**Product brief: chip conveyor for a machine tool**

**Who and why**
- Machine-tool builders need to take steel chips out from under the cutting area while the machine runs.
- The product is a straight, flat belt chip conveyor. It slides into the machine's tunnel and drops chips into a bin.

**Output**
- 0.5 m³/h of loose chips, with up to 40 kg on the belt
- Belt speed 0.8 to 1.3 m/min
- Chips coarser than 1.5 mm stay on the belt
- 40 l/min of coolant returns to the machine's tank, never to the bin, even with one drain blocked

**Fit**
- Tunnel: 640 wide, 265 high above the sill at its mouth, and 1,850 mm deep. Its floor drains to the tank.
- The conveyor rests on a sill at the mouth and on the tunnel floor at the far end, falling 1 in 100 inward.
- Guide rails 60 mm high and 620 mm apart start 800 mm inside.
- Chips fall on an area 700 x 550 mm, starting 870 mm inside.
- Two host lugs, 80 wide, 15 thick and 90 mm high, slide up from below once it is in. They are centred 126 mm outside the mouth. Each has an M8 thread 152 mm outside and 25 mm above the conveyor's underside. Together they hold a 1,000 N shove.
- Outside the mouth, covers shut: 1,100 long, 900 wide and 450 mm above the underside
- Bin rim: 60 mm below the underside
- 300 kg at most, placed by crane

**Power and safety**
- 200 to 220 V three-phase, 50 or 60 Hz, 1.5 A at most. The host has the reversing starter and emergency stop.
- A jam may pull the belt with 5,000 N at most, and is cleared from outside.
- Hands can't reach moving parts at the discharge end without a tool.
- Belt wear is taken up without drawing the conveyor out.

**Making**
- 200 a year, by a sheet-metal and machining shop
- No casting or moulding tools. Dies only for pieces needed more than 10,000 times a year.

## Design

## What the tunnel and the chips ask for

Lengths are in mm. Heights are from the casing's underside, and x runs from the head's front edge toward the tail. I put the tunnel mouth at x = 990.

- **Chip depth.** At 50 Hz the belt will run at 0.93 m/min, or 55.8 m/h. On a conveying width of 495, 0.5 m³/h lies 0.5 / (55.8 x 0.495) = 18 mm deep. The belt's hinges and cleats take up about 4 more, so it needs sides of about 22.
- **Running pull.** The belt comes to about 112 kg and the chips to 40. Even at an assumed friction of 0.3, that is 152 x 9.81 x 0.3 = 450 N.
- **Jam pull.** This load sizes the chains, shafts and bearings, so I set it with a device instead of leaving it to the motor.
- **Coolant.** It must pass through the belt and run inward. If the tail drain blocks, it needs a second way out before the discharge.

## Main choices

| Question | Chosen | Alternative, and why it loses |
|---|---|---|
| Belt | Hinged steel slats between two side chains | A rubber belt can't drain 40 l/min through itself, and sharp chips cut it. Wire mesh hooks long chips. |
| Head sprocket | 9 teeth, pitch radius 46.4 | 12 teeth have a radius of 61.3 and lift the upper run by 30. The room between the belt's side walls and the hood falls from 57 to 27. |
| Gearmotor | On top of the head, with a roller chain down to the shaft | In line with the shaft, its 247 long body makes the head 340 + 340 + 247 = 927 wide. The limit is 900. |
| Take-up | At the head shaft | At the tail it lies 1,700 inside the tunnel, out of reach. |
| Jam protection | Friction limiter on the head shaft | A relay alone lets the motor give about 415 N m, which is 415 / 0.0464 = 8,900 N. The limit is 5,000. |
| Tail wheels | Plain | Teeth would pack chips into the links. |

## A belt that carries chips and drops coolant

The belt has 160 slats at a pitch of 31.75. Each is 1.5 thick, with knuckles curled round 8 mm rods. The gaps are 0.5 between knuckles and about 0.5 between a slat's edge and the next curl. Play can open them to 1 and 0.7, still below 1.5.

Overlapping wings stand 21 above the slats and make moving side walls. Each steps out to pass the next. This alone would leave about 3 x 7 open at both ends of every slat, so a tab on the slat fills the step. The next wing's lower corner has a radius of 7.5, and the tab's edge stands √(7.45² + 4.1²) = 8.5 from its centre, which leaves 1.0. As that centre lies within 0.5 of the rod's, 1.0 to 1.4 stays clear however the belt folds. Fixed ledges cover the chains, and their lips hang 8.5 down inside the wings. Every eighth slat has a cleat 21 high. It is folded to an inverted V and welded at both toes, so that it closes a tube with its slat and spreads a pull along the knuckles.

The rods are also the chain pins. If one chain takes a whole jam, the eyes of its two side bars see 3,230 / (2 x 7.8 x 2.5) = 83 MPa.

## Two ways out for the coolant

The main screen has 59 slots, 3 wide, in the half-round tail shell. The cleats sweep it at about 5. I estimate a depth under 10 there at 40 l/min, still to be tested.

The return run leaves only 2.5 over the floor, so a dam at the discharge is impossible. Instead, a second screen of 59 slots, 80 x 3, lies in the floor at x = 1,080, just inside the host. With the fall of 1 in 100 it is 7 lower than the floor's edge at the discharge, at x = 305. That head gives 0.37 m/s, and 0.6 x 0.0142 m² x 0.37 m/s is about 190 l/min.

## Drive and limiter

A 0.2 kW gearmotor at 200:1 turns 8.6 rpm at 60 Hz. Sprockets of 15 and 33 teeth bring this to 3.9 rpm. At 285.75 of belt a turn, the speed is 1.12 m/min, or 0.93 at 50 Hz.

Three disc springs press two linings with 9,000 N. At a friction of 0.25 and a mean radius of 33, they slip at 2 x 9,000 x 0.25 x 0.033 = 150 N m. The belt pull is then 150 / 0.0464 = 3,230 N. Slipping takes only 61 W at 3.9 rpm, so the motor runs on below its rating.

The drive chain sees 150 / 0.0668 = 2,250 N. It runs upright while the take-up moves level, so 25 of travel changes the centres by only 1.4. Nuts on the motor's studs take that up.

## Head, tail and take-up

The 25 mm head shaft slides in along open slots in the side plates. Its bearings run on guide bars in boxes outside the casing, each pushed by an M12 bolt. The travel is 20 inward, to close the belt, and 25 outward, for wear.

Tail wheels 63 across turn on sealed bearings on a fixed axle. Noses on the tracks and rails pick up a slack belt, as the operator may reverse it to free a jam.

## Pieces, materials and processes

| Family | Material | Process, and what it asks of the shape |
|---|---|---|
| Side plates, floor, hoods, infeed, boxes | S235, 2 and 3 thick | Laser and press brake; inside bend radius equal to the thickness |
| Tail shell | S235, 3 | Laser-cut flat with its slots, then rolled |
| Tracks, ties, guides, bars | S235 | Sawn stock; lower rails bent |
| Slats, 32,000 a year | S355, 1.5 | Progressive die; tabs hold each slat to the strip |
| Wings, 32,000 a year of each hand | DC01, 2 | Progressive die |
| Cleats, 4,000 a year | S355, 2.5 | Too few for a die: laser and brake |
| Rods | C45, 8 | Drawn wire, cut, headed, cross-drilled |
| Head shaft, axle, sprockets, idlers, limiter | C45 | Turned and milled; shaft and axle ground |
| Slip bush | CuSn12 | Turned |
| Shaft shields | UHMW-PE | Laser-cut sheet |
| Skirts | S235, 2 | Laser-cut sheet; the front one bent to a U |

Bought: gearmotor, 08B-1 chain and its small sprocket, side bars and rollers, UCT205 take-up bearings, 6005-2RS tail bearings, linings, disc springs, hinges, lifting rings and fasteners.

## Building it in order

1. Weld the trough, tracks, infeed, hoods, head, front skirt and take-up boxes, then paint.
2. Fit the tail wheels through the infeed and push the axle in from the drive side.
3. Slide in the head shaft with its sprockets and bearings.
4. Build the belt open on the bench and feed it in at the tail. Push the last rod in through a side hole and pin it.
5. Screw down and seal the tail deck. Fit slot covers, fillers and bolts, and tension the belt.
6. Mount the gearmotor, limiter, chain and guard, then the cable, the other skirts, and the flap with its two screws.

## Check against the brief

- **Output 0.5 m³/h:** met on paper. The knuckles take up 3 of depth and the cleats 1, so at 50 Hz the chips lie 18 + 3 + 1 = 22 deep. That is 1 above the walls, but the fixed ledges stand 5 above these and hold the chips in.
- **40 kg of chips:** met; the running pull is about 450 N against 3,230 at slip.
- **Speed:** met, 0.93 and 1.12 m/min against 0.8 to 1.3.
- **Chips over 1.5 mm:** met on paper through the belt, but not shown over its walls. There 2.5 stays open under the ledges, and 7 to 13 under the tail deck's sides, behind the lips. A test with a full belt must show whether coarse chips climb to these gaps; if they do, the gaps must be brought below 1.5. The hinge gaps stay at 1 or less. At the slats' ends the tabs leave 1.0 open, or 1.0 + 0.2 = 1.2 with the hinges' play, where the bare step in the wings would leave about 3 x 7. Finer chips that fall through there can reach the floor beside the 475 that the cleats sweep, and some will collect there; the same test must show how often to clean it.
- **Coolant:** tail screen to be tested; the overflow alone passes about 190 l/min by calculation.
- **Tunnel:** met. The infeed is 635 wide and 260 high, and 1,800 lies inside, against 640, 265 and 1,850. Pads 613 across run between the rails, which are 620 apart.
- **Chip area:** met by the rim, which is 629 wide, but missed by the belt. Below the rim this lies open from 834 to 1,635 inside the mouth, but only 495 wide against 550, so chips along the area's sides land on the ledges. These need sloped covers that shed chips onto the belt, which the model lacks.
- **Lugs:** met. The pockets are 90 x 18 inside. One M8 bolt taking all 1,000 N bears on 3 mm plate with 42 MPa, and S235 yields at 235.
- **Outside the mouth:** met. It is 998 long over the hinges, 800 wide and 390 high, against 1,100, 900 and 450. The flap passes 404 as it swings.
- **Bin:** met; the skirts end 5 above its rim.
- **Mass:** estimated at 241 to 271 kg dry, to be weighed. Two M10 eye holes and two rings are there for the slings. Their strength with the whole mass on only two of the four must be worked out before the first lift.
- **Supply:** met, 1.1 A of 1.5.
- **Jam pull:** met, 3,230 N, or about 3,900 with a fifth more friction, of the 5,000 allowed. A jam at the head is cleared through the flap. One inside the tunnel can only be freed by reversing the belt, which is still to be tested.
- **Hands at the discharge:** missed from below. The chain guard needs a key, and so does the flap: it has no interlock, so two M6 screws hold it shut. The host must be isolated before the flap is lifted. Steel skirts, which a hand can't push aside as it could rubber, close all four sides to 5 above the bin rim. Without the front one, 47 would stay open below the flap. But a hand can still reach up between the skirts, out of the open bin or while the bin is away. Before release, the bin must get a lid that is open only between the skirts, and a switch must stop the belt while this lid is away. The lid needs the bin's size, and the switch an input in the host's stop circuit. The model still lacks both.
- **Wear from outside:** met for 25 of travel, which takes up 2 x 25 = 50 of the belt's 160 x 31.75 = 5,080, or 1%. After that the belt must be shortened, with the conveyor drawn out. Question to the buyer: is this 1% enough between overhauls?
- **Volume and dies:** met; only slats, wings and the rods' heads need dies, each for 32,000 or more a year against 10,000.

Other trade-offs:
- Nothing signals a jam, as the motor runs on. This stays open: the head shaft needs a sensor that stops the motor when the shaft stands still, and the limiter's temperature at 61 W must be worked out. Question to the buyer: has the host an input for this sensor?
- Wear of 0.5 on each lining lowers the slip torque to an estimated 120 N m, so the nut needs resetting after a long slip.
- The collar fills the mouth's width but leaves 55 open above it.
- The ledges are flat for 46, and some chips will rest there until the sloped covers are added.
- To part the belt, the conveyor must be drawn out.

design.py (build123d, millimetres) builds the pieces and their assembly, and ends with product, the parts list, where each made piece names the folder of its shop programs. Its other words: bodies: what moves as one, the first standing still; joins: how the copies of a body hold; joints: a tree, each at 0 in the pose drawn; after: joints that move first; holds_by: the pair that keeps a setting, or hand, or load; stops: copies that meet at the end of a range; loops: pins that close a linkage; couples: gears, screws, belts and cables; order: each copy with the way it comes from, and how far; show: about six seconds of the product at work; stands: false if it is held, hung or bolted down; mounted: what a wall, door or bench holds; comes_out: pulls right out; carries: the load of its use; yearly: how many are made in a year; spec: the ratings, loads, sizes and flows of such a product; drives: what moves each axis; tools: tool points with their payload; harnesses: wires and cables with their ends, holds and runs, cut to length. Part 1 of 4:

FILE: design.py
"""Straight hinged-belt chip conveyor, 500 class. x runs from the discharge head to the tail; the drive is on +y."""

import functools
import math

from build123d import *
from build123d.topology import SkipClean


# ISO metric threads, with their coarse pitches and tap drills
M4, M5, M6, M8, M10, M12 = 4, 5, 6, 8, 10, 12
COARSE = {M4: 0.7, M5: 0.8, M6: 1, M8: 1.25, M10: 1.5, M12: 1.75}
TAP_DRILLS = {M4: 3.3, M6: 5, M8: 6.8, M10: 8.5, M12: 10.2}

# Casing. Heights are measured from its underside, which lies BASE above the lower edge of the skirts.
BASE = 55
PLATE, SHEET, THIN = 3, 2, 1.5  # trough, head and chute; hoods and covers; guard and slats
WIDTH, HEIGHT = 597, 191
SIDE_Y = WIDTH / 2 - SHEET  # outer face of a side plate
INSIDE_Y = SIDE_Y - PLATE
SEAM_Z = 116
OUTLET_L, OUTLET_DROP = 305, 20  # the open underside of the head
BAR_X, BAR_W, BAR_T, LIFT_Y, LIFT_SINK = 440, 50, 12, 282, 12  # cross bar with two M10 lifting holes
HOOD_X = BAR_X + BAR_W
BLEND, BLEND_LAND = 6, 0.3  # the front hood's sides run out at so many degrees, to this edge
RIB_X, RIB_W, RIB_H, RIB_EDGE = 492, 12, 6, 1.5
COLLAR_X, COLLAR_T, COLLAR_H, COLLAR_CORNER = 990, 5, 210, 9
NECK_X, NECK_Z = 1733, 124
POCKET_X, POCKET_L, POCKET_H, POCKET_OUT = 864, 96, 110, 21
POCKET_HOLE, POCKET_HOLE_X, POCKET_HOLE_Z = 10, -26, 25
PAD_X, PAD_L, PAD_H, PAD_T = 1920, 190, 50, 10
DRAINS, DRAIN_W, DRAIN_PITCH = 59, 3, 8  # the slots of a coolant screen lie along the travel, within the width that the cleats sweep
TAIL_WRAP, DRAIN_FROM, DRAIN_TO = 180, 6, 60  # the tail shell and its screen, in degrees from its lowest point
OVERFLOW_X, OVERFLOW_L = COLLAR_X + 90, 80  # the screen in the floor, just inside the host
ANGLE, ANGLE_T, RAIL_W, RAIL_T, RAIL_Z = 30, 3, 30, 4, 13  # angle of the tracks and ties; flat rails of the return run, and their top
RAIL_X, RAIL_BEND, RAIL_NOSE, RAIL_DIP, RAIL_SHORT = 320, 30, 85, 3, 10  # a rail's bend and its radius; the nose ahead of it, which dips so many degrees; its end, short of the axle
TRACK_CLEAR, TIE_Z, SIDE_GUIDE_T, SIDE_GUIDE_H, SIDE_GUIDE_LEAD = 65, 88, 6, 12, 60  # SIDE_GUIDE_LEAD in degrees
TRACK_NOSE_L, TRACK_NOSE_W, TRACK_NOSE_T, TRACK_NOSE_DIP = 55, 18, 4, 5  # it dips so many degrees
TIES_X = [480 + 660 * k for k in range(4)]
SILL_ROOT = 10  # where the side plates step down under the front hood

# Belt
PITCH, HEAD_TEETH = 31.75, 9
SLATS, TAIL_PITCHES, JOINING_ROD = 160, 8, 81  # TAIL_PITCHES: in a whole turn round the idlers
ROLLER, LINK_H, LINK_WAIST, LINK_T, LINK_INSIDE, LINK_PLAY = 19.05, 16, 10, 2.5, 10, 0.15
RUN = (SLATS - (HEAD_TEETH + TAIL_PITCHES) / 2) / 2  # pitches in each straight run
HEAD_R, TAIL_R = (PITCH / 2 / math.sin(math.pi / n) for n in (HEAD_TEETH, TAIL_PITCHES))
RETURN_Z = RAIL_Z + ROLLER / 2
HEAD_X, HEAD_Z = 285, RETURN_Z + HEAD_R
TAIL_X, TAIL_Z = HEAD_X + RUN * PITCH, RETURN_Z + TAIL_R  # the tail axle
RUN_FALL = math.degrees(math.atan2(2 * (HEAD_R - TAIL_R), RUN * PITCH))  # of the upper run, toward the tail
SLAT_W, OVER_CHAINS = 508, 559
ROD, ROD_HOLE, ROD_HEAD, ROD_END = 8, 8.2, 12, 6.5  # head and tip stand ROD_END beyond the chains, 1.5 clear of the side guides
LINK_HOLES = PITCH - (ROD_HOLE - ROD)  # a side bar's holes lie closer by their play, so that the taut chain has the sprockets' pitch
SPLIT_PIN, SPLIT_PIN_Z = 2, OVER_CHAINS + 1  # from under the rod's head
TRACK_L, RAIL_L = RUN * PITCH - 2 * TRACK_CLEAR, TAIL_X - RAIL_SHORT - RAIL_X
SIDE_GUIDES_X = RAIL_X + RAIL_L - TRACK_L, RAIL_X  # the lower guides lead the belt onto the idlers, the upper ones onto the sprockets
ACCESS_D, ACCESS_SCREW_X, ACCESS_L, ACCESS_H, ACCESS_CORNER = 30, 26, 72, 42, 6  # the joining rod's way out, and its cover
ACCESS_X, ACCESS_Z = TAIL_X - (JOINING_ROD - RUN - TAIL_PITCHES / 2) * PITCH, TAIL_Z + TAIL_R
WING_T, WING_PLAY, WING_UP, WING_DOWN, WING_LAP, WING_TIP, WING_STEP = 2, 0.4, 17, 7.5, 9, 6, 25  # WING_STEP in degrees
WING_HOLE = 8.5  # wider than the knuckles, as the wings are welded on singly
KNUCKLES, KNUCKLE_GAP, CURL, NOTCH, WING_TAB = 22, 0.5, 300, 4.5, 8
SLAT_FOLD = (-22, 70)  # degrees: back until the wings meet, and forward until the slats do
CLEAT_EVERY, CLEAT_L, CLEAT_H, CLEAT_T = 8, 475, 21, 2.5  # as high as the wings
CLEAT_X, CLEAT_LEAN = 25, 30  # its upright face, from the slat's trailing rod; its back leans so many degrees
CHAIN_Y = (OVER_CHAINS - LINK_INSIDE) / 2 - 2 * LINK_T - LINK_PLAY
TOOTH_W, HEAD_TIP, HEAD_TAPER, HEAD_HUB, HEAD_HUB_L = 8, 106, (8, 1.5), 52, 36  # a tooth's taper: length, and depth a side
SEAT, SEAT_ANGLE, FLANK = 0.513, 138, 0.12  # ISO 606 tooth gaps: the factors of the seat's radius, its angle and the flank's radius
IDLER_D, IDLER_HUB, TREAD_IN, HUB_ROOT = 63, 55, 7, 2  # the tread ends TREAD_IN inside the chain's middle, clear of the wings

# Infeed
INFEED_X, INFEED_L, INFEED_W, INFEED_H = 1774, 1016, 635, 260
END_X = INFEED_X + INFEED_L
KNEE_Z, FLARE = 160, INFEED_W / 2 - SIDE_Y  # top and width of the chute's 45 degree flare
SILL_Z = KNEE_Z - FLARE
TROUGH_H = 2 * TAIL_Z  # the tail shell is centred on the axle, so that the cleats sweep it
DECK_BAR_W, DECK_BAR_T, DECK_PLAY = 100, 8, 1
DECK_Z = TROUGH_H + DECK_BAR_T  # its underside
DECK_SCREW_X, DECK_SCREWS_Y = 40, (-240, -80, 80, 240)  # from the axle
MOUTH_W, MOUTH_END_X, RAMP_X, RAMP_L, RAMP_LAP, SEALANT = 495, 2625, 2535, 80, 10, 0.3
LEDGE_X, LEDGE_END_X, LEDGE_UP, LIP_H = 200, RAMP_X + RAMP_LAP, WING_UP + 2.5, 14  # LEDGE_UP: its underside above the rods
WALL_FLANGE, BEAD = 50, 8
TAIL_PLATE_H, TAIL_PLATE_TOP, TAIL_PLATE_FOOT = 227, 256, 386
RING_X, RING_Y, RING_D, RING_WIRE, RING_FLAT = 2490, 270, 50, 10, 4
RING_PAD_L, RING_PAD_W, RING_PAD_T = 80, 30, 8  # under the ledge, clear of wings and rollers

# Shafts: 25 h7 with DIN 6885 keys 8 x 7
SHAFT, SHAFT_END, SHAFT_END_L, SHAFT_NEAR_Y = 25, 24, 60, -335
AXLE, AXLE_HOLE, AXLE_L, AXLE_THREAD, AXLE_DRILLED = 24.98, 25.2, SIDE_Y + INSIDE_Y, 16, 20  # 25 g6
AXLE_NECK, AXLE_NECK_W = 24, 9  # under the set screws, so that their burrs pass the bearings
CHAMFER, LEAD_IN, BREAK = 1, 0.5, 0.3  # on shaft ends and rims; in bores; where a narrow shoulder bears
KEY_W, KEY_H, KEY_DEEP, KEY_HUB, KEY_L, LONG_KEY_L = 8, 7, 4, 3.3, 32, 50
KEY_Y = CHAIN_Y + (TOOTH_W - HEAD_HUB_L) / 2
HUB_SCREW_Z = 18  # from the middle of the teeth
BUSH_PRESS, END_PLAY = 0.06, 0.3  # a bush is s7 in H7
TAIL_BEARING_D, TAIL_BEARING_W, IDLER_BORE, IDLER_LIP = 47, 12, 46.985, 4  # 6005-2RS with C3 play, in an M7 bore, which runs on over boss and collar
TAIL_INNER_D, TAIL_SEAL_D, TAIL_SEAL_DEEP = 32, 42, 0.5
CLIP_D, CLIP_T, CLIP_GROOVE_W, CLIP_W, CLIP_LUG, CLIP_GAP, CLIP_HOLE = 49.5, 1.75, 1.85, 4.4, 6.4, 9, 2.5  # DIN 472 47
TAIL_BEARINGS_Z = 0, TAIL_BEARING_W + CLIP_T  # inward from the middle of the chain
IDLER_BACK, IDLER_L = -TAIL_BEARING_W / 2 - IDLER_LIP, 2 * (TAIL_BEARING_W + IDLER_LIP) + CLIP_T
BOSS_D, BOSS_NOSE, BOSS_NOSE_L, BOSS_Y = 46, 31, 1, CHAIN_Y + TAIL_BEARING_W / 2
BOSS_L = INSIDE_Y - BOSS_Y
SET_COLLAR_Y = BOSS_Y - 2 * TAIL_BEARING_W - CLIP_T
AXLE_SCREWS_Y = BOSS_Y + BOSS_L / 2, SET_COLLAR_Y - BOSS_L / 2

# Take-up, with UCT205 bearing units
BOX_X, BOX_L, BOX_H, BOX_Y = 127, 331, 103, 340
BOX_OUT = BOX_Y - SIDE_Y
OIL_HOLE, OIL_HOLE_X, OIL_HOLE_Y = 8, BOX_L - 24, 12  # in the top of the box, over the bolt's thread
SLOT_W, TAKE_IN, TAKE_OUT = 34, 20, 25  # travel toward the tail and toward the head
BEARING_Y, GUIDE_W, GUIDE_H, GUIDE_L, LUG_T = 316, 10, 10, 250, 12  # the grooves have 1 of play to each side, as the boxes are welded on
UNIT_H, UNIT_GROOVES, UNIT_GROOVE_W, UNIT_W, UNIT_BOSS_W = 89, 76, 12, 24, 32
UNIT_NOSE, UNIT_TAIL, UNIT_WAYS, UNIT_CORNER, UNIT_BOLT_HOLE = 35, 62, 51, 3, 19
UNIT_POCKET_X, UNIT_POCKET_L, UNIT_POCKET_H = 36, 16, 32  # the bolt's tip bears in this pocket
INSERT_D, INSERT_W, INNER_D, INNER_L, INNER_SHORT, INNER_EDGE = 52, 17, 33.7, 34.1, 14.3, 0.6
INSERT_SEAL_D, INSERT_SEAL_DEEP, BALL, BALL_CIRCLE, RACE_PLAY = 44, 1.2, 8, 39, 0.05
NIPPLE_X, NIPPLE_SEAT, NIPPLE_THREAD_L, NIPPLE_FLATS, NIPPLE_HEX_H = 1 - UNIT_NOSE, 12, 5.5, 7, 3
NIPPLE_HEAD = [(2.45, 4.4), (2.45, 5.8), (3.25, 6.8), (3.25, 7.9), (1.6, 10.5), (0, 10.5)]  # DIN 71412 A
BEARING_SCREW_Z, BEARING_SCREW_TURN = INNER_L - INNER_SHORT - 5, 120
BOLT_L, BOLT_PITCH = 200, COARSE[M12]
FILLER_W, FILLER_CAP_H = SLOT_W - 0.6, BOX_H - 1
SPLICE_X, SPLICE_PITCH, SPLICE_W, SPLICE_L, SPLICE_T = 41, 36, 25, 100, 6
COVER_X, COVER_L, COVER_H = HEAD_X - TAKE_OUT - SHAFT / 2, 115, 116
COVER_SCREWS = [(-70, -42), (-70, 42)]  # the shaft shield passes between their nuts
SHAFT_SHIELD_L, SHAFT_SHIELD_H, SHAFT_SHIELD_T, SHAFT_SHIELD_HOLE = 130, 70, 3, 25.3

# Flap and skirts
FLAP_TOP, FLAP_H, FLAP_W, FLAP_T, FLAP_FLANGE = 189, 202, 601, 2.5, 24
FLAP_LOWER_CORNER, FLAP_UPPER_CORNER = 8, 3
FLAP_SCREW_X, FLAP_SCREW_Z, FLAP_SCREW_OUT = 10, 10, 12  # M6 screws through the flap's flanges, and how far they are drawn to free it
FLAP_PAD_W, FLAP_PAD_H, FRONT_SKIRT_FLANGE = 16, 30, 45
HINGE_L, HINGE_LEAF, HINGE_T, HINGE_KNUCKLE, HINGE_PIN = 50, 22, 1.5, 8, 5
HINGE_STEP, HINGE_PLAY, HINGE_RELIEF = HINGE_L / 5, 0.15, HINGE_KNUCKLE / 2 + 0.2
HINGE_X, HINGE_Z = -HINGE_KNUCKLE / 2, HEIGHT + HINGE_KNUCKLE / 2
HINGES_Y, HINGE_SCREW_X, HINGE_SCREWS_Y = (-267, 0, 267), 10, (-17.5, 17.5)
FLAP_SWING = round(270 + math.degrees(math.asin((HINGE_Z - HEIGHT) / (HINGE_Z - FLAP_TOP + FLAP_H))), 1)  # laid back on the head top
SKIRT_X, SKIRT_T, STRIP_W, STRIP_Z = 33, 2, 17, -10
SKIRT_L = OUTLET_L + SKIRT_T - SKIRT_X
SKIRT_MID_X = SKIRT_X + SKIRT_L / 2
SIDE_SCREWS = [106 * k for k in (-1, 0, 1)]
CROSS_SCREWS = [110 * (k - 2.5) for k in range(6)]
CROSS_STRIP_Z = -12

# Drive: 0.2 kW gearmotor 200:1, roller chain ISO 606 08B-1 and friction torque limiter
DRIVE_PITCH, DRIVE_ROLLER, DRIVE_TOOTH_W, DRIVE_LINKS, MOTOR_TEETH, LIMITER_TEETH = 12.7, 8.51, 7.2, 60, 15, 33
DRIVE_INNER, DRIVE_OUTER, DRIVE_PLATE_H, DRIVE_WAIST = (7.75, 11.3), (11.4, 14.5), 11.8, 9.3  # between and over a link's plates
DRIVE_PIN, DRIVE_PIN_L, DRIVE_BUSH = 4.45, 17, 4.53
MOTOR_TIP, LIMITER_TIP, DRIVE_TAPER = 66, 139, (5, 1.3)
CENTRES = 225.7  # of the two chain wheels
OUTPUT_Z = HEAD_Z + CENTRES
OUTPUT_H, OUTPUT_D, OUTPUT_L, SHOULDER_Y = 90, 24, 50, 345
OUTPUT_KEY_Y = OUTPUT_L - KEY_L / 2 - 3  # from the shoulder
FOOT_Z, FOOT_T = OUTPUT_Z - OUTPUT_H, 10
FEET = [(x, y) for y in (-95, -30) for x in (-65, 65)]  # from the shoulder of the output shaft
STUD_L, STUD_SPIGOT, STUD_HOLE = 46, 8, 8.2
MOTOR_H, MOTOR_FRONT, MOTOR_BACK = 80, -138, -232  # in the gearmotor's own frame
GEAR_R, JOINT_R, BELL_R, FRAME_R, TIE_BOLTS = 65, 69, 54, 50, 79
CASE_DRAFT, CASE_EDGE, BELL_BLEND = 2, 1.5, 7
CASE_RIBS, CASE_RIB_STEP, CASE_RIB_T = 4, 30, 5  # on top of the gear housing; the step in degrees
GEAR_FACE, JOINT_FRONT, JOINT_BACK, SEAL_BOSS_D, SEAL_D, SEAL_DEEP = -14, -56, -78, 60, 30, 40  # the gear housing and its joint flange
LEG_Y, LEG_T, LEG_FOOT, FOOT_W, FOOT_L, FOOT_HOLE, FOOT_CORNER = -48, 29, 140, 28, 95, 11, 3
# Lugs of the housing's and the motor's bolts: start, length, radius of their circle, angles on it, radius of a lug, thread
BOLT_LUGS = [(-54, 25, JOINT_R, (38, 142, 245, 295), 8, M6), (JOINT_BACK, 36, BELL_R + CASE_DRAFT, (45, 135, 225, 315), 6, M5)]
FIN_STEP, FINS, FIN_T, FIN_BEVEL, OVER_FINS = 10, 8, 2, 7, (128, 146)  # across the sides and across the corners
SHIELD, SHIELD_T, SHIELD_HOLE, BARREL_CORNER = (110, 130), 7, 4, 9
SHIELD_FIELD, SHIELD_STEP, SHIELD_RIBS, SHIELD_RIB_H, SHIELD_RIB_END = 98, 1, 6, 7, 5  # the round, ribbed field on the end shield
SHIELD_HUB, SHIELD_BORE, SHIELD_CAP, SHIELD_CAP_EDGE, SHIELD_PAD, SHIELD_PADS_R = 39, 34, 29, 4, 9, 23
RATING_SEAT_W, RATING_SEAT_L, RATING_SEAT_RAMP = 4 * FIN_STEP, 44, 16  # the upper fins are cut back for the rating plate
BOND_X, BOND_Y, BOND_Z = 74, LEG_Y - LEG_T / 2, 45  # the outer earth screw, on the leg toward the tail
EARTH_BOSS, EARTH_DEEP = 10, 10
TERMINAL_X, TERMINAL_Y, TERMINAL_Z, TERMINAL_SIZE = 91, -159, 77, (44, 90, 74)  # middle and size of the terminal box
TERMINAL_BACK, GLAND_Y = TERMINAL_X - TERMINAL_SIZE[0] / 2, TERMINAL_Y - TERMINAL_SIZE[1] / 2
TERMINAL_EDGE, BASE_GASKET_T = 3, 2
TERMINAL_NECK, TERMINAL_NECK_Y, TERMINAL_FLANGE_T = 50, -164, 4
BOX_SCREWS, BOX_SCREW_DEEP = [(-172, 64), (-172, 96)], 10
GASKET_T, GASKET_PROUD, GASKET_SQUEEZE, LID_LIP, LID_LIP_W = 1.5, 2, 0.2, 3, 3
BOARD_X, POLE_Y, POLES_Z, POLE_DEEP, EARTH_Z = 84, -140, (98, 84, 70), 10, 54  # 3 of bakelite lies under each pole
BOARD_W, BOARD_L, BOARD_CORNER = 18, 42, 2
LID_SCREWS, LID_POST = [(-124, 48), (-124, 106)], 8
GLAND_L, GLAND_D, GLAND_NOSE, CABLE_D = 27, 23, 4, 12
GLAND_FLANGE, GLAND_FLANGE_T, GLAND_FLATS, GLAND_HEX_H, GLAND_NUT_Z = 30, 2, 25, 8, 13
GLAND_THREAD, GLAND_PITCH, GLAND_THREAD_L, GLAND_BOSS, GLAND_BOSS_L = 20, 1.5, 8, 26, 6
OUTPUT_RPM, SLIP_TORQUE = 8.6, 150  # at 60 Hz; N m
LIMITER_Y, LIMITER_D, LIMITER_FLANGE, LIMITER_L, LIMITER_SCREW_DEEP = 350, 84, 12, 60, 15
LIMITER_THREAD, LIMITER_PITCH, LIMITER_FLATS, LIMITER_NUT_AF, LIMITER_NUT_H = 40, 1.5, 36, 55, 12
SLIP_BORE, SLIP_PLAY, SLIP_BUSH_D, SLIP_BUSH_L = 42, 0.15, 48, 7  # the sprocket slips on a bronze bush, whose press fit takes 0.06 of the play
CLAMP_HOLES, CLAMP_HOLE, CLAMP_CIRCLE = 4, 8, 104  # hold the sprocket while its teeth are cut
LINING_T, PRESSURE_T, DISCS, DISC_D, DISC_BORE, DISC_T, DISC_H = 3, 5.5, 3, 80, 41, 3, 3.9
DRIVE_Y = LIMITER_Y + LIMITER_FLANGE + LINING_T + DRIVE_TOOTH_W / 2
PRESSURE_Y = DRIVE_Y + DRIVE_TOOTH_W / 2 + LINING_T
LIMITER_NUT_Y = PRESSURE_Y + PRESSURE_T + DISCS * DISC_H
LIMITER_KEY_Y = LIMITER_Y + CHAMFER + LONG_KEY_L / 2
NECK_STEP = PRESSURE_Y - LINING_T / 2 - LIMITER_Y  # on the hub: the seat ends short of the pressure plate, so that the linings can wear
THREAD_END = LIMITER_NUT_Y - 2 * LIMITER_PITCH - LIMITER_Y
BRASS_TIP, BRASS_TIP_OUT, LOCK_SCREW_L = 2.9, 1.4, 8
PINION_HUB, PINION_L = 45, 28
SHELF_L, SHELF_H = 176, HEIGHT - HEAD_Z - BOX_H / 2  # its top above the take-up box
STIFFENER_T, SNIPE = 5, 6  # plates under the four studs, with corners cut to clear welds and bends
BRACKET_L, BRACKET_H, BRACKET_TIP = 70, 40, 12
EARTH_STUD_X, EARTH_STUD_L, EARTH_FLANGE, EARTH_FLANGE_T, EARTH_NECK = HEAD_X + 110, 12, 6.5, 1, 4.5
GUARD_TOP_Z, GUARD_TOP_R, GUARD_R, GUARD_DEEP = 328, 62, 103, 120  # below, it has room for the chain over the take-up's travel
GUARD_LEAN = math.degrees(math.asin((GUARD_R - GUARD_TOP_R) / (GUARD_TOP_Z - HEAD_Z)))
GUARD_PLAY, MOTOR_SLOT_W, MOTOR_UP, MOTOR_DOWN = 0.5, SEAL_BOSS_D + 4, 9, 5  # round the backplate, and its room for the gearmotor's boss
BACKPLATE_T, GUARD_LUG, GUARD_LUG_L = 4, 12, 14  # the lugs end short of the chain
GUARD_SCREW_Y, GUARD_SCREWS = 8, (45, 203)  # from the backplate, and along each straight side
BACKPLATE_SCREWS = [(-45, 81), (45, 81), (-78, 28), (-78, -28)]  # from the head shaft

NUT_H, WASHER_T, LOCK_WASHER_T = {M4: 3.2, M5: 4.7, M10: 8.4, M12: 10.8}, {M5: 1, M6: 1.6, M10: 2}, {M4: 0.9, M5: 1.2}
NYLON_COLLAR, NYLON_COLLAR_H = 6.6, 1.8  # ISO 10511 M4
CAP_HEAD, CAP_SOCKET = {M5: 8.5, M6: 10}, {M5: 4, M6: 5}  # ISO 4762
HUB_SCREW_L, BEARING_SCREW_L, AXLE_SCREW_L = 10, 5, 10
HEX_ROUND, HEX_CHAMFER = 0.58, 1.5  # the radius just outside a hexagon's corners, in widths across flats; their largest chamfer
M4_CLEAR, M6_CLEAR, CLINCH_HOLE, RUNNING_PLAY = 4.4, 6.6, 8.75, 0.06
UP = (Align.CENTER, Align.CENTER, Align.MIN)
DOWN = (Align.CENTER, Align.CENTER, Align.MAX)
SIDES = (-1, 1)


# Places and sections

def point(x, y, z):
    return [x, y, BASE + z]


def at(x, y, z, turn=(0, 0, 0)):
    return Location(point(x, y, z), turn)


def beside(x, y, z, side):
    """A piece drawn for the +y side, or turned half round for the other."""
    return at(x, side * y, z, (0, 0, 90 - 90 * side))


def across(x, y, z, way=1, spin=0):
    """The piece's z points along +y or -y, its x along +x."""
    return Plane(point(x, y, z), (1, 0, 0), (0, way, 0)).location * Rot(0, 0, spin)


def along(x, y, z, way=1):
    """The piece's z points along +x or -x."""
    return at(x, y, z, (0, 90 * way, 0))


def over_run(x, up):
    """The height of a point so far above the rods of the upper run."""
    return HEAD_Z + HEAD_R + up - (x - HEAD_X) * math.tan(math.radians(RUN_FALL))


def folded(corners, t, r=None):
    """Section of a sheet that lies to the left of a line of corners; r is the inside radius of its bends."""
    line = [Vector(c) for c in corners]
    ways = [(b - a).normalized() for a, b in zip(line, line[1:])]
    lefts = [Vector(-w.Y, w.X) for w in ways]
    other = [p + (m + n) * (t / (1 + m.dot(n))) for p, m, n in zip(line, lefts[:1] + lefts, lefts + lefts[-1:])]
    with BuildSketch() as section:
        Polygon(*line, *other[::-1], align=None)
        for k in range(1, len(line) - 1):
            inner, outer = (other[k], line[k]) if ways[k - 1].cross(ways[k]).Z > 0 else (line[k], other[k])
            fillet(section.vertices().sort_by_distance(inner)[0], r or t)
            fillet(section.vertices().sort_by_distance(outer)[0], (r or t) + t)
    return section.sketch


def both_sides(half):
    """A symmetric outline from its right half, listed from the bottom up."""
    return [*half, *[(-u, v) for u, v in half[::-1]]]


def angle_section():
    """Equal angle with its heel at the origin and its legs along -x and -y."""
    with BuildSketch() as section:
        Rectangle(ANGLE, ANGLE_T, align=Align.MAX)
        Rectangle(ANGLE_T, ANGLE, align=Align.MAX)
    return section.sketch


def tooth_gap(pitch, teeth, roller):
    """The ISO 606 gap on -x of a chain wheel: a seat for the roller, between two tangent flanks."""
    seat, flank, centre = SEAT * roller, FLANK * roller * (teeth + 2), Vector(-pitch / 2 / math.sin(math.pi / teeth), 0)
    normal = Vector(1, 0).rotate(Axis.Z, (SEAT_ANGLE - 90 / teeth) / 2)
    root = centre + normal * seat
    with BuildSketch() as gap:
        with BuildLine():
            side = JernArc(root, normal.rotate(Axis.Z, 90), flank, -math.degrees(pitch / 2 / flank))
            tip = side @ 1
            mirror(side, Plane.XZ)
            ThreePointArc(root, (centre.X + seat, 0), (root.X, -root.Y))
            ThreePointArc(tip, (-tip.length, 0), (tip.X, -tip.Y))
        make_face()
    return gap.sketch


def chain_wheel(pitch, teeth, roller, tip, width, taper):
    """A toothed disc about z = 0, whose teeth taper to lead the links on."""
    half = [(0, width / 2), (tip / 2 - taper[0], width / 2), (tip / 2, width / 2 - taper[1])]
    with BuildPart() as wheel:
        with BuildSketch(Plane.XZ):
            Polygon(*[(r, -z) for r, z in half], *half[::-1], align=None)
        revolve(axis=Axis.Z)
        with BuildSketch(), PolarLocations(0, teeth):
            add(tooth_gap(pitch, teeth, roller))
        extrude(amount=width, both=True, mode=Mode.SUBTRACT)
    return wheel.part


def rims(part, d):
    """The round edges of that diameter, from the lowest up."""
    return part.edges().filter_by(GeomType.CIRCLE).filter_by(lambda e: abs(2 * e.radius - d) < 1e-3).sort_by(Axis.Z)


def keyed_bore(d):
    """H7 bore with a DIN 6885 keyway on +x."""
    with BuildSketch() as bore:
        Circle(d / 2)
        Rectangle(d / 2 + KEY_HUB, KEY_W, align=(Align.MIN, Align.CENTER))
    return bore.sketch


def radial(r, z):
    """A place at radius r on +x of a round piece, with its z pointing outward."""
    return Location((r, 0, z), (0, 90, 0))


# Casing

def make_near_side_plate():
    with BuildPart() as plate:
        with BuildSketch(Plane.XZ) as outline:
            with BuildLine():
                tail = CenterArc((TAIL_X, TAIL_Z), TROUGH_H / 2, -90, 150)
                Polyline(tail @ 1, ((tail @ 1).X, TROUGH_H), (END_X, TROUGH_H), (END_X, SILL_Z), (HOOD_X, SILL_Z), (HOOD_X, HEIGHT), (BAR_X, HEIGHT),
                         (BAR_X, HEIGHT - PLATE), (0, HEIGHT - PLATE), (0, -OUTLET_DROP), (OUTLET_L, -OUTLET_DROP), (OUTLET_L, 0), tail @ 0)
            make_face()
            fillet(outline.vertices().sort_by_distance((HOOD_X, SILL_Z))[0], SILL_ROOT)
            with Locations((0, HEAD_Z)):  # the head shaft slides in along this slot
                SlotCenterToCenter(2 * (HEAD_X + TAKE_IN - (SLOT_W - SHAFT) / 2), SLOT_W, mode=Mode.SUBTRACT)
            with Locations(*[(SPLICE_X, HEAD_Z + s * SPLICE_PITCH) for s in SIDES], *[(SKIRT_MID_X + x, STRIP_Z) for x in SIDE_SCREWS]):
                Circle(M6_CLEAR / 2, mode=Mode.SUBTRACT)
            with Locations((FLAP_SCREW_X, FLAP_SCREW_Z)):  # tapped together with the flap's pad
                Circle(M6 / 2, mode=Mode.SUBTRACT)
            with Locations(*[(COVER_X + x, HEAD_Z + z) for x, z in COVER_SCREWS]):
                Circle(CLINCH_HOLE / 2, mode=Mode.SUBTRACT)
        extrude(amount=PLATE / 2, both=True)
    return plate.part


def make_far_side_plate():
    with BuildPart() as plate:
        add(make_near_side_plate())
        with Locations(Plane.XZ * Pos(TAIL_X, TAIL_Z)):
            Hole(AXLE_HOLE / 2)  # the tail axle goes in from this side
        with Locations(Plane.XZ * Pos(ACCESS_X, ACCESS_Z)):  # and so does the joining rod
            Hole(ACCESS_D / 2)
            with GridLocations(2 * ACCESS_SCREW_X, 0, 2, 1):
                Hole(CLINCH_HOLE / 2)
    return plate.part


def make_access_cover():
    with BuildPart() as cover:
        with BuildSketch():
            RectangleRounded(ACCESS_L, ACCESS_H, ACCESS_CORNER)
            with GridLocations(2 * ACCESS_SCREW_X, 0, 2, 1):
                Circle(M6_CLEAR / 2, mode=Mode.SUBTRACT)
        extrude(amount=SHEET)
    return cover.part


def make_floor():
    """The return run leaves no room for a dam at the outlet. Coolant that backs up from the tail falls through the overflow, 7 lower than that edge."""
    with BuildPart() as floor:
        extrude(Plane.XZ * folded([(0, -OUTLET_DROP), (0, 0), (TAIL_X - OUTLET_L, 0)], PLATE), INSIDE_Y, both=True)
        with BuildSketch(Plane.YZ):
            with Locations(*[(y, CROSS_STRIP_Z) for y in CROSS_SCREWS]):
                Circle(M6_CLEAR / 2)
        extrude(amount=-PLATE, mode=Mode.SUBTRACT)
        with BuildSketch(), Locations((OVERFLOW_X - OUTLET_L, 0)), GridLocations(0, DRAIN_PITCH, 1, DRAINS):  # overflow
            Rectangle(OVERFLOW_L, DRAIN_W)
        extrude(amount=PLATE, mode=Mode.SUBTRACT)
    return floor.part


def make_tail_shell():
    """The trough drains here, at its low end, where the shell rises clear of the host's floor: 50 l/min stand 9 deep."""
    with BuildPart() as shell, SkipClean():
        for start, end in (0, DRAIN_FROM), (DRAIN_FROM, DRAIN_TO), (DRAIN_TO, TAIL_WRAP):
            with BuildSketch(Plane.YZ.rotated((0, -start, 0))), Locations((0, (PLATE - TROUGH_H) / 2)):
                Rectangle(2 * INSIDE_Y, PLATE)
                if start == DRAIN_FROM:
                    with GridLocations(DRAIN_PITCH, 0, DRAINS, 1):
                        Rectangle(DRAIN_W, PLATE, mode=Mode.SUBTRACT)
            revolve(axis=-Axis.Y, revolution_arc=end - start, clean=False)
    return shell.part


def make_lower_rail():
    """Stands out from the side plate, so that coolant passes under it. Its nose reaches under the sprocket, and lifts a slack belt's rollers before the wings come to the floor."""
    nose = Vector(-RAIL_NOSE, 0).rotate(Axis.Z, RAIL_DIP)
    with BuildPart() as rail:
        extrude(Plane.XZ * folded([(RAIL_L, 0), (0, 0), nose], RAIL_T, RAIL_BEND), RAIL_W / 2, both=True)
    return rail.part


def make_side_guide():
    """The rods' ends run along it, which keeps the rollers on their track or rail. Both ends lead in, as the belt is reversed to free a jam."""
    lead = SIDE_GUIDE_T * math.tan(math.radians(SIDE_GUIDE_LEAD))
    with BuildPart() as guide:
        with BuildSketch():
            Polygon((0, 0), (lead, -SIDE_GUIDE_T), (TRACK_L - lead, -SIDE_GUIDE_T), (TRACK_L, 0), align=None)
        extrude(amount=SIDE_GUIDE_H / 2, both=True)
    return guide.part


def make_upper_track():
    with BuildPart() as track:
        extrude(Plane.YZ * angle_section(), TRACK_L)
    return track.part


def make_track_nose():
    """Carries the upper track on beside the sprocket. In reverse it lifts the slack belt by its outer side bars, and leads the rollers onto the track."""
    with BuildPart() as nose:
        with BuildSketch(Plane.XZ):
            Polygon((0, 0), (-TRACK_NOSE_L, 0), (-TRACK_NOSE_L, -TRACK_NOSE_T), (-TRACK_NOSE_T * math.tan(math.radians(TRACK_NOSE_DIP)), -TRACK_NOSE_T), align=None)
        extrude(amount=TRACK_NOSE_W / 2, both=True)
    return nose.part


def make_chain_cover():
    """The ledge over a side chain, from the infeed to beyond the sprocket. It follows the upper run, and its lip hangs down inside the wings."""
    edge = MOUTH_W / 2 - INSIDE_Y
    with BuildPart() as cover:
        extrude(Plane.YZ * folded([(0, PLATE), (edge, PLATE), (edge, PLATE - LIP_H)], PLATE), (LEDGE_END_X - LEDGE_X) / 2, both=True)
    return cover.part


def make_cross_tie():
    with BuildPart() as tie:
        extrude(Plane.XZ * angle_section(), INSIDE_Y - ANGLE_T, both=True)
    return tie.part


def make_axle_boss():
    """Welded to a side plate, or loose as a set collar. Its nose bears on a bearing's inner ring, and its rim closes the idler's bore to a greased gap of 0.5."""
    with BuildPart() as boss:
        Cylinder(BOSS_NOSE / 2, BOSS_L, align=UP)
        with Locations((0, 0, BOSS_L)):
            Cylinder(BOSS_D / 2, BOSS_L - BOSS_NOSE_L, align=DOWN)
        Hole(AXLE_HOLE / 2)  # with play, as the two bosses are welded in apart
        chamfer([*rims(boss, BOSS_D), *rims(boss, AXLE_HOLE)], LEAD_IN)
        with Locations(radial(0, BOSS_L / 2)):
            Cylinder(M8 / 2, BOSS_D, align=UP, mode=Mode.SUBTRACT)
    return boss.part


def make_head_top():
    with BuildPart() as top:
        Box(BAR_X, 2 * SIDE_Y, PLATE, align=(Align.MIN, Align.CENTER, Align.MAX))
        with Locations(*[(HINGE_SCREW_X, y + dy) for y in HINGES_Y for dy in HINGE_SCREWS_Y]):
            Hole(M4_CLEAR / 2)
        with Locations(*[(HEAD_X + x, SHOULDER_Y + y) for x, y in FEET[:2]]):
            Hole(STUD_HOLE / 2)
    return top.part


def make_cross_bar():
    with BuildPart() as bar:
        Box(BAR_W, 2 * INSIDE_Y, BAR_T, align=DOWN)
        with Locations((0, -LIFT_Y), (0, LIFT_Y)):
            CounterSinkHole(M10 / 2, LIFT_SINK / 2, counter_sink_angle=90)  # for DIN 580 eye bolts
    return bar.part


def make_head_rib():
    with BuildPart() as rib:
        with BuildSketch(Plane.XZ):
            RectangleRounded(RIB_W, RIB_H, RIB_EDGE, align=(Align.CENTER, Align.MIN))
        extrude(amount=SIDE_Y, both=True)
    return rib.part


def hood(length, edge_z):
    with BuildPart() as cover:
        extrude(Plane.YZ * folded(both_sides([(WIDTH / 2, edge_z - HEIGHT), (WIDTH / 2, 0)]), SHEET), length, dir=(1, 0, 0))
    return cover.part


def make_front_hood():
    """Its sides are ground down to blend into the head's."""
    foot = Vector(0, SIDE_Y + BLEND_LAND)
    with BuildSketch() as wedges:
        Polygon(foot, foot + Vector(BAR_W, 0).rotate(Axis.Z, BLEND), (0, INFEED_W / 2), align=None)
        mirror(about=Plane.XZ)
    with BuildPart() as cover:
        add(hood(COLLAR_X - HOOD_X, SEAM_Z))
        extrude(wedges.sketch, HEIGHT, both=True, mode=Mode.SUBTRACT)
    return cover.part


def make_rear_hood():
    return hood(NECK_X - COLLAR_X - COLLAR_T, SEAM_Z)


def make_hood_neck():
    return hood(INFEED_X - NECK_X, NECK_Z)


def make_collar():
    with BuildPart() as collar:
        with BuildSketch(Plane.YZ) as face:
            Rectangle(INFEED_W, COLLAR_H, align=(Align.CENTER, Align.MIN))
            chamfer(face.vertices().group_by(Axis.Y)[-1], COLLAR_CORNER)
            Rectangle(2 * SIDE_Y, HEIGHT - SHEET, align=(Align.CENTER, Align.MIN), mode=Mode.SUBTRACT)
        extrude(amount=COLLAR_T)
    return collar.part


def make_far_pocket():
    with BuildPart() as pocket:
        extrude(folded(both_sides([(POCKET_L / 2, 0), (POCKET_L / 2, POCKET_OUT)]), PLATE), POCKET_H, dir=(0, 0, 1))
        with Locations(Location((POCKET_HOLE_X, POCKET_OUT, POCKET_HOLE_Z), (-90, 0, 0))):
            Hole(POCKET_HOLE / 2)
    return pocket.part


def make_near_pocket():
    with BuildPart() as pocket:
        mirror(make_far_pocket(), Plane.XZ)
    return pocket.part


def make_guide_pad():
    with BuildPart() as pad:
        Box(PAD_L, PAD_T, PAD_H, align=(Align.CENTER, Align.MIN, Align.MIN))
    return pad.part


# Infeed

def ramp_line():
    """The deck's underside, from the foot of its ramps to the tail plate; the origin lies on it, over the axle."""
    return [Vector(RAMP_X - TAIL_X, over_run(RAMP_X, LEDGE_UP + PLATE + SEALANT) - DECK_Z), Vector(RAMP_X + RAMP_L - TAIL_X, 0), Vector(END_X - PLATE - DECK_PLAY - TAIL_X, 0)]


def make_deck():
    """Covers the tail, and ramps down onto the two ledges. It is screwed down on sealant, and comes off to clean the tail and to reach both ends of the joining rod."""
    with BuildPart() as deck:
        extrude(Plane.XZ * folded(ramp_line(), PLATE), INSIDE_Y - DECK_PLAY, both=True)
        with BuildSketch():
            with Locations((MOUTH_END_X - TAIL_X, 0)):
                RectangleRounded(2 * RAMP_L, MOUTH_W, PLATE, align=(Align.MAX, Align.CENTER))
            with Locations(*[(DECK_SCREW_X, y) for y in DECK_SCREWS_Y]):
                Circle(M6_CLEAR / 2)
        extrude(amount=LIP_H, both=True, mode=Mode.SUBTRACT)
    return deck.part


def make_deck_lip():
    """Carries a ledge's lip on under the ramp, as far as the tail shell."""
    foot, top, _ = ramp_line()
    start, bottom = foot + (top - foot) * ((RAMP_LAP + DECK_PLAY) / RAMP_L), over_run(LEDGE_END_X, LEDGE_UP + PLATE - LIP_H) - DECK_Z
    with BuildPart() as lip:
        with BuildSketch(Plane.XZ):
            Polygon((start.X, bottom), (-DECK_PLAY, bottom), (-DECK_PLAY, 0), top, start, align=None)
        extrude(amount=PLATE / 2, both=True)
    return lip.part


def make_deck_bar():
    """Closes the casing from the tail shell to the tail plate, and takes the deck's screws."""
    with BuildPart() as bar:
        Box(DECK_BAR_W, 2 * INSIDE_Y, DECK_BAR_T, align=(Align.MIN, Align.CENTER, Align.MAX))
        with Locations(*[(DECK_SCREW_X, y) for y in DECK_SCREWS_Y]):
            Hole(M6 / 2)
    return bar.part


def make_sealant_bead():
    """Gunned into the corner between deck and tail plate."""
    with BuildPart() as bead:
        with BuildSketch(Plane.XZ):
            Polygon((0, BEAD), (-BEAD, 0), (-DECK_PLAY, 0), (-DECK_PLAY, -PLATE), (0, -PLATE), align=None)
        extrude(amount=INSIDE_Y - DECK_PLAY, both=True)
    return bead.part


def make_chute_side():
    with BuildPart() as side:
        corners = [(0, 0), (FLARE, FLARE), (FLARE, INFEED_H - SILL_Z)]
        extrude(Plane.YZ * folded(corners, PLATE), INFEED_L / 2, both=True)
    return side.part


def make_cross_wall():
    inside, knee = INFEED_W / 2 - PLATE, KNEE_Z + PLATE - INFEED_H
    with BuildPart() as wall:
        extrude(Plane.XZ * folded([(WALL_FLANGE, 0), (0, 0), (0, knee - FLARE)], PLATE), inside, both=True)
        with BuildSketch(Plane.YZ):  # the mouth of the tunnel, between two ears that follow the flare
            Polygon(*both_sides([(inside, knee - FLARE), (inside, knee), (SIDE_Y, knee - FLARE + PLATE), (SIDE_Y, HEIGHT - SHEET - INFEED_H)]), align=None)
        extrude(amount=PLATE, mode=Mode.SUBTRACT)
    return wall.part


def make_tail_plate():
    knee, flare = KNEE_Z - DECK_Z, FLARE - PLATE / 2
    with BuildPart() as plate:
        with BuildSketch(Plane.YZ):
            Polygon(*both_sides([(INSIDE_Y, 0), (INSIDE_Y, knee - flare), (INSIDE_Y + flare, knee), (TAIL_PLATE_FOOT / 2, knee), (TAIL_PLATE_TOP / 2, TAIL_PLATE_H - DECK_Z)]), align=None)
        extrude(amount=-PLATE)
    return plate.part


def make_lifting_ring():
    """For slings at up to 45 degrees, which bend it with 110 MPa."""
    with BuildPart() as ring:
        with Locations((0, 0, RING_D / 2 - RING_FLAT)):
            Torus((RING_D - RING_WIRE) / 2, RING_WIRE / 2, rotation=(0, 90, 0))
        split(bisect_by=Plane.XY)  # the flat that is welded down
    return ring.part


def make_ring_pad():
    """Leads a lifting ring's load from the ledge into the side plate."""
    with BuildPart() as pad:
        Box(RING_PAD_L, RING_PAD_W, RING_PAD_T, align=(Align.CENTER, Align.MAX, Align.MAX))
    return pad.part


# Take-up

def make_near_take_up_box():
    with BuildPart() as box:
        extrude(Plane.YZ * folded([(0, BOX_H / 2), (-BOX_OUT, BOX_H / 2), (-BOX_OUT, -BOX_H / 2), (0, -BOX_H / 2)], PLATE), BOX_L, dir=(1, 0, 0))
        with Locations((OIL_HOLE_X, -OIL_HOLE_Y, BOX_H / 2)):
            Hole(OIL_HOLE / 2, PLATE)
    return box.part


def make_far_take_up_box():
    with BuildPart() as box:
        mirror(make_near_take_up_box(), Plane.XZ)
        with BuildSketch(Plane.XZ.offset(-BOX_OUT)):
            SlotCenterToCenter(2 * (HEAD_X + TAKE_IN - BOX_X), SLOT_W)
            with Locations(*[(HEAD_X + x - BOX_X, z) for x, z in BACKPLATE_SCREWS[2:]]):
                Circle(CLINCH_HOLE / 2)
        extrude(amount=PLATE, mode=Mode.SUBTRACT)
    return box.part


def make_guide_bar():
    with BuildPart() as bar:
        with BuildSketch(Plane.XZ):  # the bevel leads the bearing on
            Polygon((0, 0), (GUIDE_L, 0), (GUIDE_L, GUIDE_H), (GUIDE_H, GUIDE_H), align=None)
        extrude(amount=GUIDE_W / 2, both=True)
    return bar.part


def make_take_up_lug():
    with BuildPart() as lug:
        with BuildSketch(Plane.YZ) as face:
            Rectangle(BOX_OUT - PLATE, BOX_H - 2 * PLATE, align=(Align.MIN, Align.CENTER))
            fillet(face.vertices().group_by(Axis.X)[-1], PLATE + 1)
            chamfer(face.vertices().group_by(Axis.X)[0], SNIPE)  # the box drains here
            with Locations((BEARING_Y - SIDE_Y, 0)):
                Circle(M12 / 2, mode=Mode.SUBTRACT)
        extrude(amount=LUG_T / 2, both=True)
    return lug.part


def make_slot_filler():
    """A strip that fills the shaft's slot, bent out to cap the take-up box."""
    with BuildPart() as strip:
        extrude(folded([(0, -PLATE), (BOX_X, -PLATE), (BOX_X, BOX_OUT)], PLATE), FILLER_W / 2, both=True)
        with BuildSketch(Plane.YZ.offset(BOX_X)):
            with Locations(((BOX_OUT + PLATE) / 2, 0)):
                RectangleRounded(BOX_OUT - PLATE, FILLER_CAP_H, PLATE)
        extrude(amount=-PLATE)
        with Locations(Location((SPLICE_X, 0, 0), (90, 0, 0))):
            Hole(M6_CLEAR / 2)
    return strip.part


def make_splice_bar():
    with BuildPart() as bar:
        Box(SPLICE_W, SPLICE_L, SPLICE_T, align=UP)
        with GridLocations(0, SPLICE_PITCH, 1, 3):
            Hole(M6 / 2)
    return bar.part


def make_slot_cover():
    """Keeps falling chips out of the take-up box, and ends the head shaft's travel."""
    with BuildPart() as cover:
        with BuildSketch(Plane.XZ):
            Rectangle(COVER_L, COVER_H, align=(Align.MAX, Align.CENTER))
            with Locations(*COVER_SCREWS):
                Circle(M6_CLEAR / 2, mode=Mode.SUBTRACT)
        extrude(amount=SHEET)
    return cover.part


def make_shaft_shield():
    """Rides on the head shaft between side plate and bearing, and shuts the slot at every setting of the take-up."""
    with BuildPart() as shield:
        with BuildSketch():
            RectangleRounded(SHAFT_SHIELD_L, SHAFT_SHIELD_H, SHAFT_SHIELD_T)
            Circle(SHAFT_SHIELD_HOLE / 2, mode=Mode.SUBTRACT)
        extrude(amount=SHAFT_SHIELD_T)
    return shield.part


def make_bearing_housing():  # UCT205
    boss_l = UNIT_TAIL - UNIT_POCKET_X - UNIT_POCKET_L
    with BuildPart() as housing:
        with BuildSketch():
            Circle(UNIT_NOSE)
            RectangleRounded(UNIT_WAYS, UNIT_H, UNIT_CORNER)
            RectangleRounded(UNIT_TAIL, UNIT_WAYS, 2 * UNIT_CORNER, align=(Align.MIN, Align.CENTER))
        extrude(amount=UNIT_W / 2, both=True)
        with Locations(radial(UNIT_TAIL, 0)):
            Cylinder(UNIT_BOSS_W / 2, boss_l, align=DOWN)
            Hole(UNIT_BOLT_HOLE / 2, boss_l)
        with Locations((UNIT_POCKET_X + UNIT_POCKET_L / 2, 0)):
            Box(UNIT_POCKET_L, UNIT_POCKET_H, UNIT_BOSS_W, mode=Mode.SUBTRACT)
        with GridLocations(0, UNIT_H, 1, 2):
            Box(2 * UNIT_TAIL, UNIT_H - UNIT_GROOVES, UNIT_GROOVE_W, mode=Mode.SUBTRACT)
        Hole(INSERT_D / 2)
        with Locations(radial(NIPPLE_X, 0)):
            Cylinder(NIPPLE_SEAT / 2, NIPPLE_HEX_H, align=DOWN, mode=Mode.SUBTRACT)
            Cylinder(M6 / 2, -NIPPLE_X, align=UP, mode=Mode.SUBTRACT)
    return housing.part


def make_bearing_outer_ring():
    with BuildPart() as ring:
        Cylinder(INSERT_D / 2, INSERT_W)
        Hole(INNER_D / 2 + RACE_PLAY)
        Torus(BALL_CIRCLE / 2, BALL / 2 + RACE_PLAY, mode=Mode.SUBTRACT)
        with Locations(*[(0, 0, s * INSERT_W / 2) for s in SIDES]):
            Cylinder(INSERT_SEAL_D / 2, 2 * INSERT_SEAL_DEEP, mode=Mode.SUBTRACT)
    return ring.part


def make_bearing_inner_ring():
    with BuildPart() as ring:
        with Locations((0, 0, -INNER_SHORT)):
            Cylinder(INNER_D / 2, INNER_L, align=UP)
        chamfer(ring.edges().filter_by(GeomType.CIRCLE), INNER_EDGE)
        Torus(BALL_CIRCLE / 2, BALL / 2)  # the row of balls
        Hole(SHAFT / 2)
        with PolarLocations(0, 2, angular_range=2 * BEARING_SCREW_TURN), Locations(radial(0, BEARING_SCREW_Z)):
            Cylinder(M6 / 2, INNER_D, align=UP, mode=Mode.SUBTRACT)
    return ring.part

def make_grease_nipple():  # DIN 71412 A
    with BuildPart() as nipple:
        with BuildSketch(Plane.XZ):
            Polygon((0, -NIPPLE_THREAD_L), (M6 / 2, -NIPPLE_THREAD_L), (M6 / 2, NIPPLE_HEX_H), *NIPPLE_HEAD, align=None)
        revolve(axis=Axis.Z)
        add(hexagon(NIPPLE_FLATS, NIPPLE_HEX_H))
    return nipple.part


# Flap and skirts

def make_flap():
    with BuildPart() as flap:
        corners = [(FLAP_FLANGE, FLAP_W / 2), (0, FLAP_W / 2), (0, -FLAP_W / 2), (FLAP_FLANGE, -FLAP_W / 2)]
        extrude(folded(corners, FLAP_T), FLAP_H, dir=(0, 0, -1))
        lower, upper = flap.edges().filter_by(Axis.Y).group_by(Axis.X)[-1].group_by(Axis.Z)
        fillet(lower, FLAP_LOWER_CORNER)
        fillet(upper, FLAP_UPPER_CORNER)
        with BuildSketch(Plane.XZ), Locations((FLAP_SCREW_X + HINGE_T + FLAP_T, FLAP_SCREW_Z - FLAP_TOP)):
            Circle(M6_CLEAR / 2)
        extrude(amount=FLAP_W, both=True, mode=Mode.SUBTRACT)
    return flap.part


def hinge_leaf(side, knuckles):
    """A leaf along +x or -x, with the pin on y."""
    with BuildPart() as leaf:
        with Locations((side * (HINGE_LEAF + HINGE_RELIEF) / 2, 0, -HINGE_KNUCKLE / 2)):
            Box(HINGE_LEAF - HINGE_RELIEF, HINGE_L, HINGE_T, align=UP)
        for k in knuckles:
            with Locations((side * HINGE_KNUCKLE / 2, k * HINGE_STEP, -HINGE_KNUCKLE / 2)):
                Box(HINGE_KNUCKLE, HINGE_STEP - HINGE_PLAY, HINGE_T, align=UP)
            with Locations((0, k * HINGE_STEP, 0)):
                Cylinder(HINGE_KNUCKLE / 2, HINGE_STEP - HINGE_PLAY, rotation=(90, 0, 0))
    return leaf.part


def make_hinge_fixed_leaf():
    with BuildPart() as leaf:
        add(hinge_leaf(1, (-2, 0, 2)))
        Cylinder(HINGE_PIN / 2, HINGE_L + 1, rotation=(90, 0, 0))
        with Locations(*[(HINGE_SCREW_X - HINGE_X, y) for y in HINGE_SCREWS_Y]):
            Hole(M4_CLEAR / 2)
    return leaf.part


def make_hinge_moving_leaf():
    with BuildPart() as leaf:
        add(hinge_leaf(-1, (-1, 1)))
        Cylinder((HINGE_PIN + RUNNING_PLAY) / 2, HINGE_L, rotation=(90, 0, 0), mode=Mode.SUBTRACT)
    return leaf.part


def pierced(length, top, bottom, t, holes, d):
    """A flat strip with a row of holes along x."""
    with BuildPart() as strip:
        with Locations((0, (top + bottom) / 2)):
            Box(length, top - bottom, t, align=UP)
        with Locations(*[(x, 0) for x in holes]):
            Hole(d / 2)
    return strip.part


def make_flap_pad():
    """Fills the gap between a side plate and the flap's flange, so that the screw clamps the flange flat."""
    return pierced(FLAP_PAD_W, FLAP_PAD_H / 2, -FLAP_PAD_H / 2, FLAP_W / 2 - FLAP_T - SIDE_Y, [0], M6)


def make_front_skirt():
    """Closes the front from behind the flap's lower edge down. Its flanges reach back past the ends of the side skirts."""
    with BuildPart() as skirt:
        corners = [(FRONT_SKIRT_FLANGE, INSIDE_Y), (0, INSIDE_Y), (0, -INSIDE_Y), (FRONT_SKIRT_FLANGE, -INSIDE_Y)]
        extrude(folded(corners, SKIRT_T), BASE + STRIP_Z + STRIP_W / 2, dir=(0, 0, -1))
    return skirt.part


def make_side_skirt():
    return pierced(SKIRT_L, STRIP_W / 2, -BASE - STRIP_Z, SKIRT_T, SIDE_SCREWS, M6_CLEAR)


def make_cross_skirt():
    return pierced(2 * SIDE_Y, STRIP_W / 2, -BASE - CROSS_STRIP_Z, SKIRT_T, CROSS_SCREWS, M6_CLEAR)


def make_side_strip():
    """The strips are tapped through, three threads deep, and press a skirt flat between its screws."""
    return pierced(SKIRT_L, STRIP_W / 2, -STRIP_W / 2, PLATE, SIDE_SCREWS, M6)


def make_cross_strip():
    return pierced(2 * SIDE_Y, STRIP_W / 2, -STRIP_W / 2, PLATE, CROSS_SCREWS, M6)


# Belt

def on_loop(pitches, tail_x):
    """A point (x, z) of the line that the rods follow: the lower run toward the tail, the idlers, the upper run, the head sprockets."""
    head, tail, head_up, tail_up = Vector(HEAD_X, HEAD_Z), Vector(tail_x, TAIL_Z), Vector(0, HEAD_R), Vector(0, TAIL_R)
    gone = pitches % SLATS
    if gone < RUN:
        return head - head_up + (tail - tail_up - head + head_up) * (gone / RUN)
    if (gone := gone - RUN) < TAIL_PITCHES / 2:
        return tail - tail_up.rotate(Axis.Z, 360 * gone / TAIL_PITCHES)
    if (gone := gone - TAIL_PITCHES / 2) < RUN:
        return tail + tail_up + (head + head_up - tail - tail_up) * (gone / RUN)
    return head + head_up.rotate(Axis.Z, 360 * (gone - RUN) / HEAD_TEETH)


@functools.cache
def rod_centres(travel=0):
    """Every rod, one pitch from the next, once the belt has run so many pitches. The rollers' play on the idlers takes up the polygon effect."""
    if travel >= 1:
        rods = rod_centres(travel - 1)
        return rods[1:] + rods[:1]
    tail_x = TAIL_X
    for _ in range(2):
        gone, rods = travel, [on_loop(travel, tail_x)]
        for _ in range(SLATS):
            gone += 1
            while abs(miss := (on_loop(gone, tail_x) - rods[-1]).length / PITCH - 1) > 1e-6:
                gone -= miss
            rods.append(on_loop(gone, tail_x))
        tail_x += (rods[-1].X - rods[0].X) / 2
    return rods[:-1]


@functools.cache
def slat_slopes(travel=0):
    rods = rod_centres(travel)
    return [math.degrees(math.atan2(b.Y - a.Y, b.X - a.X)) for a, b in zip(rods, rods[1:] + rods[:1])]
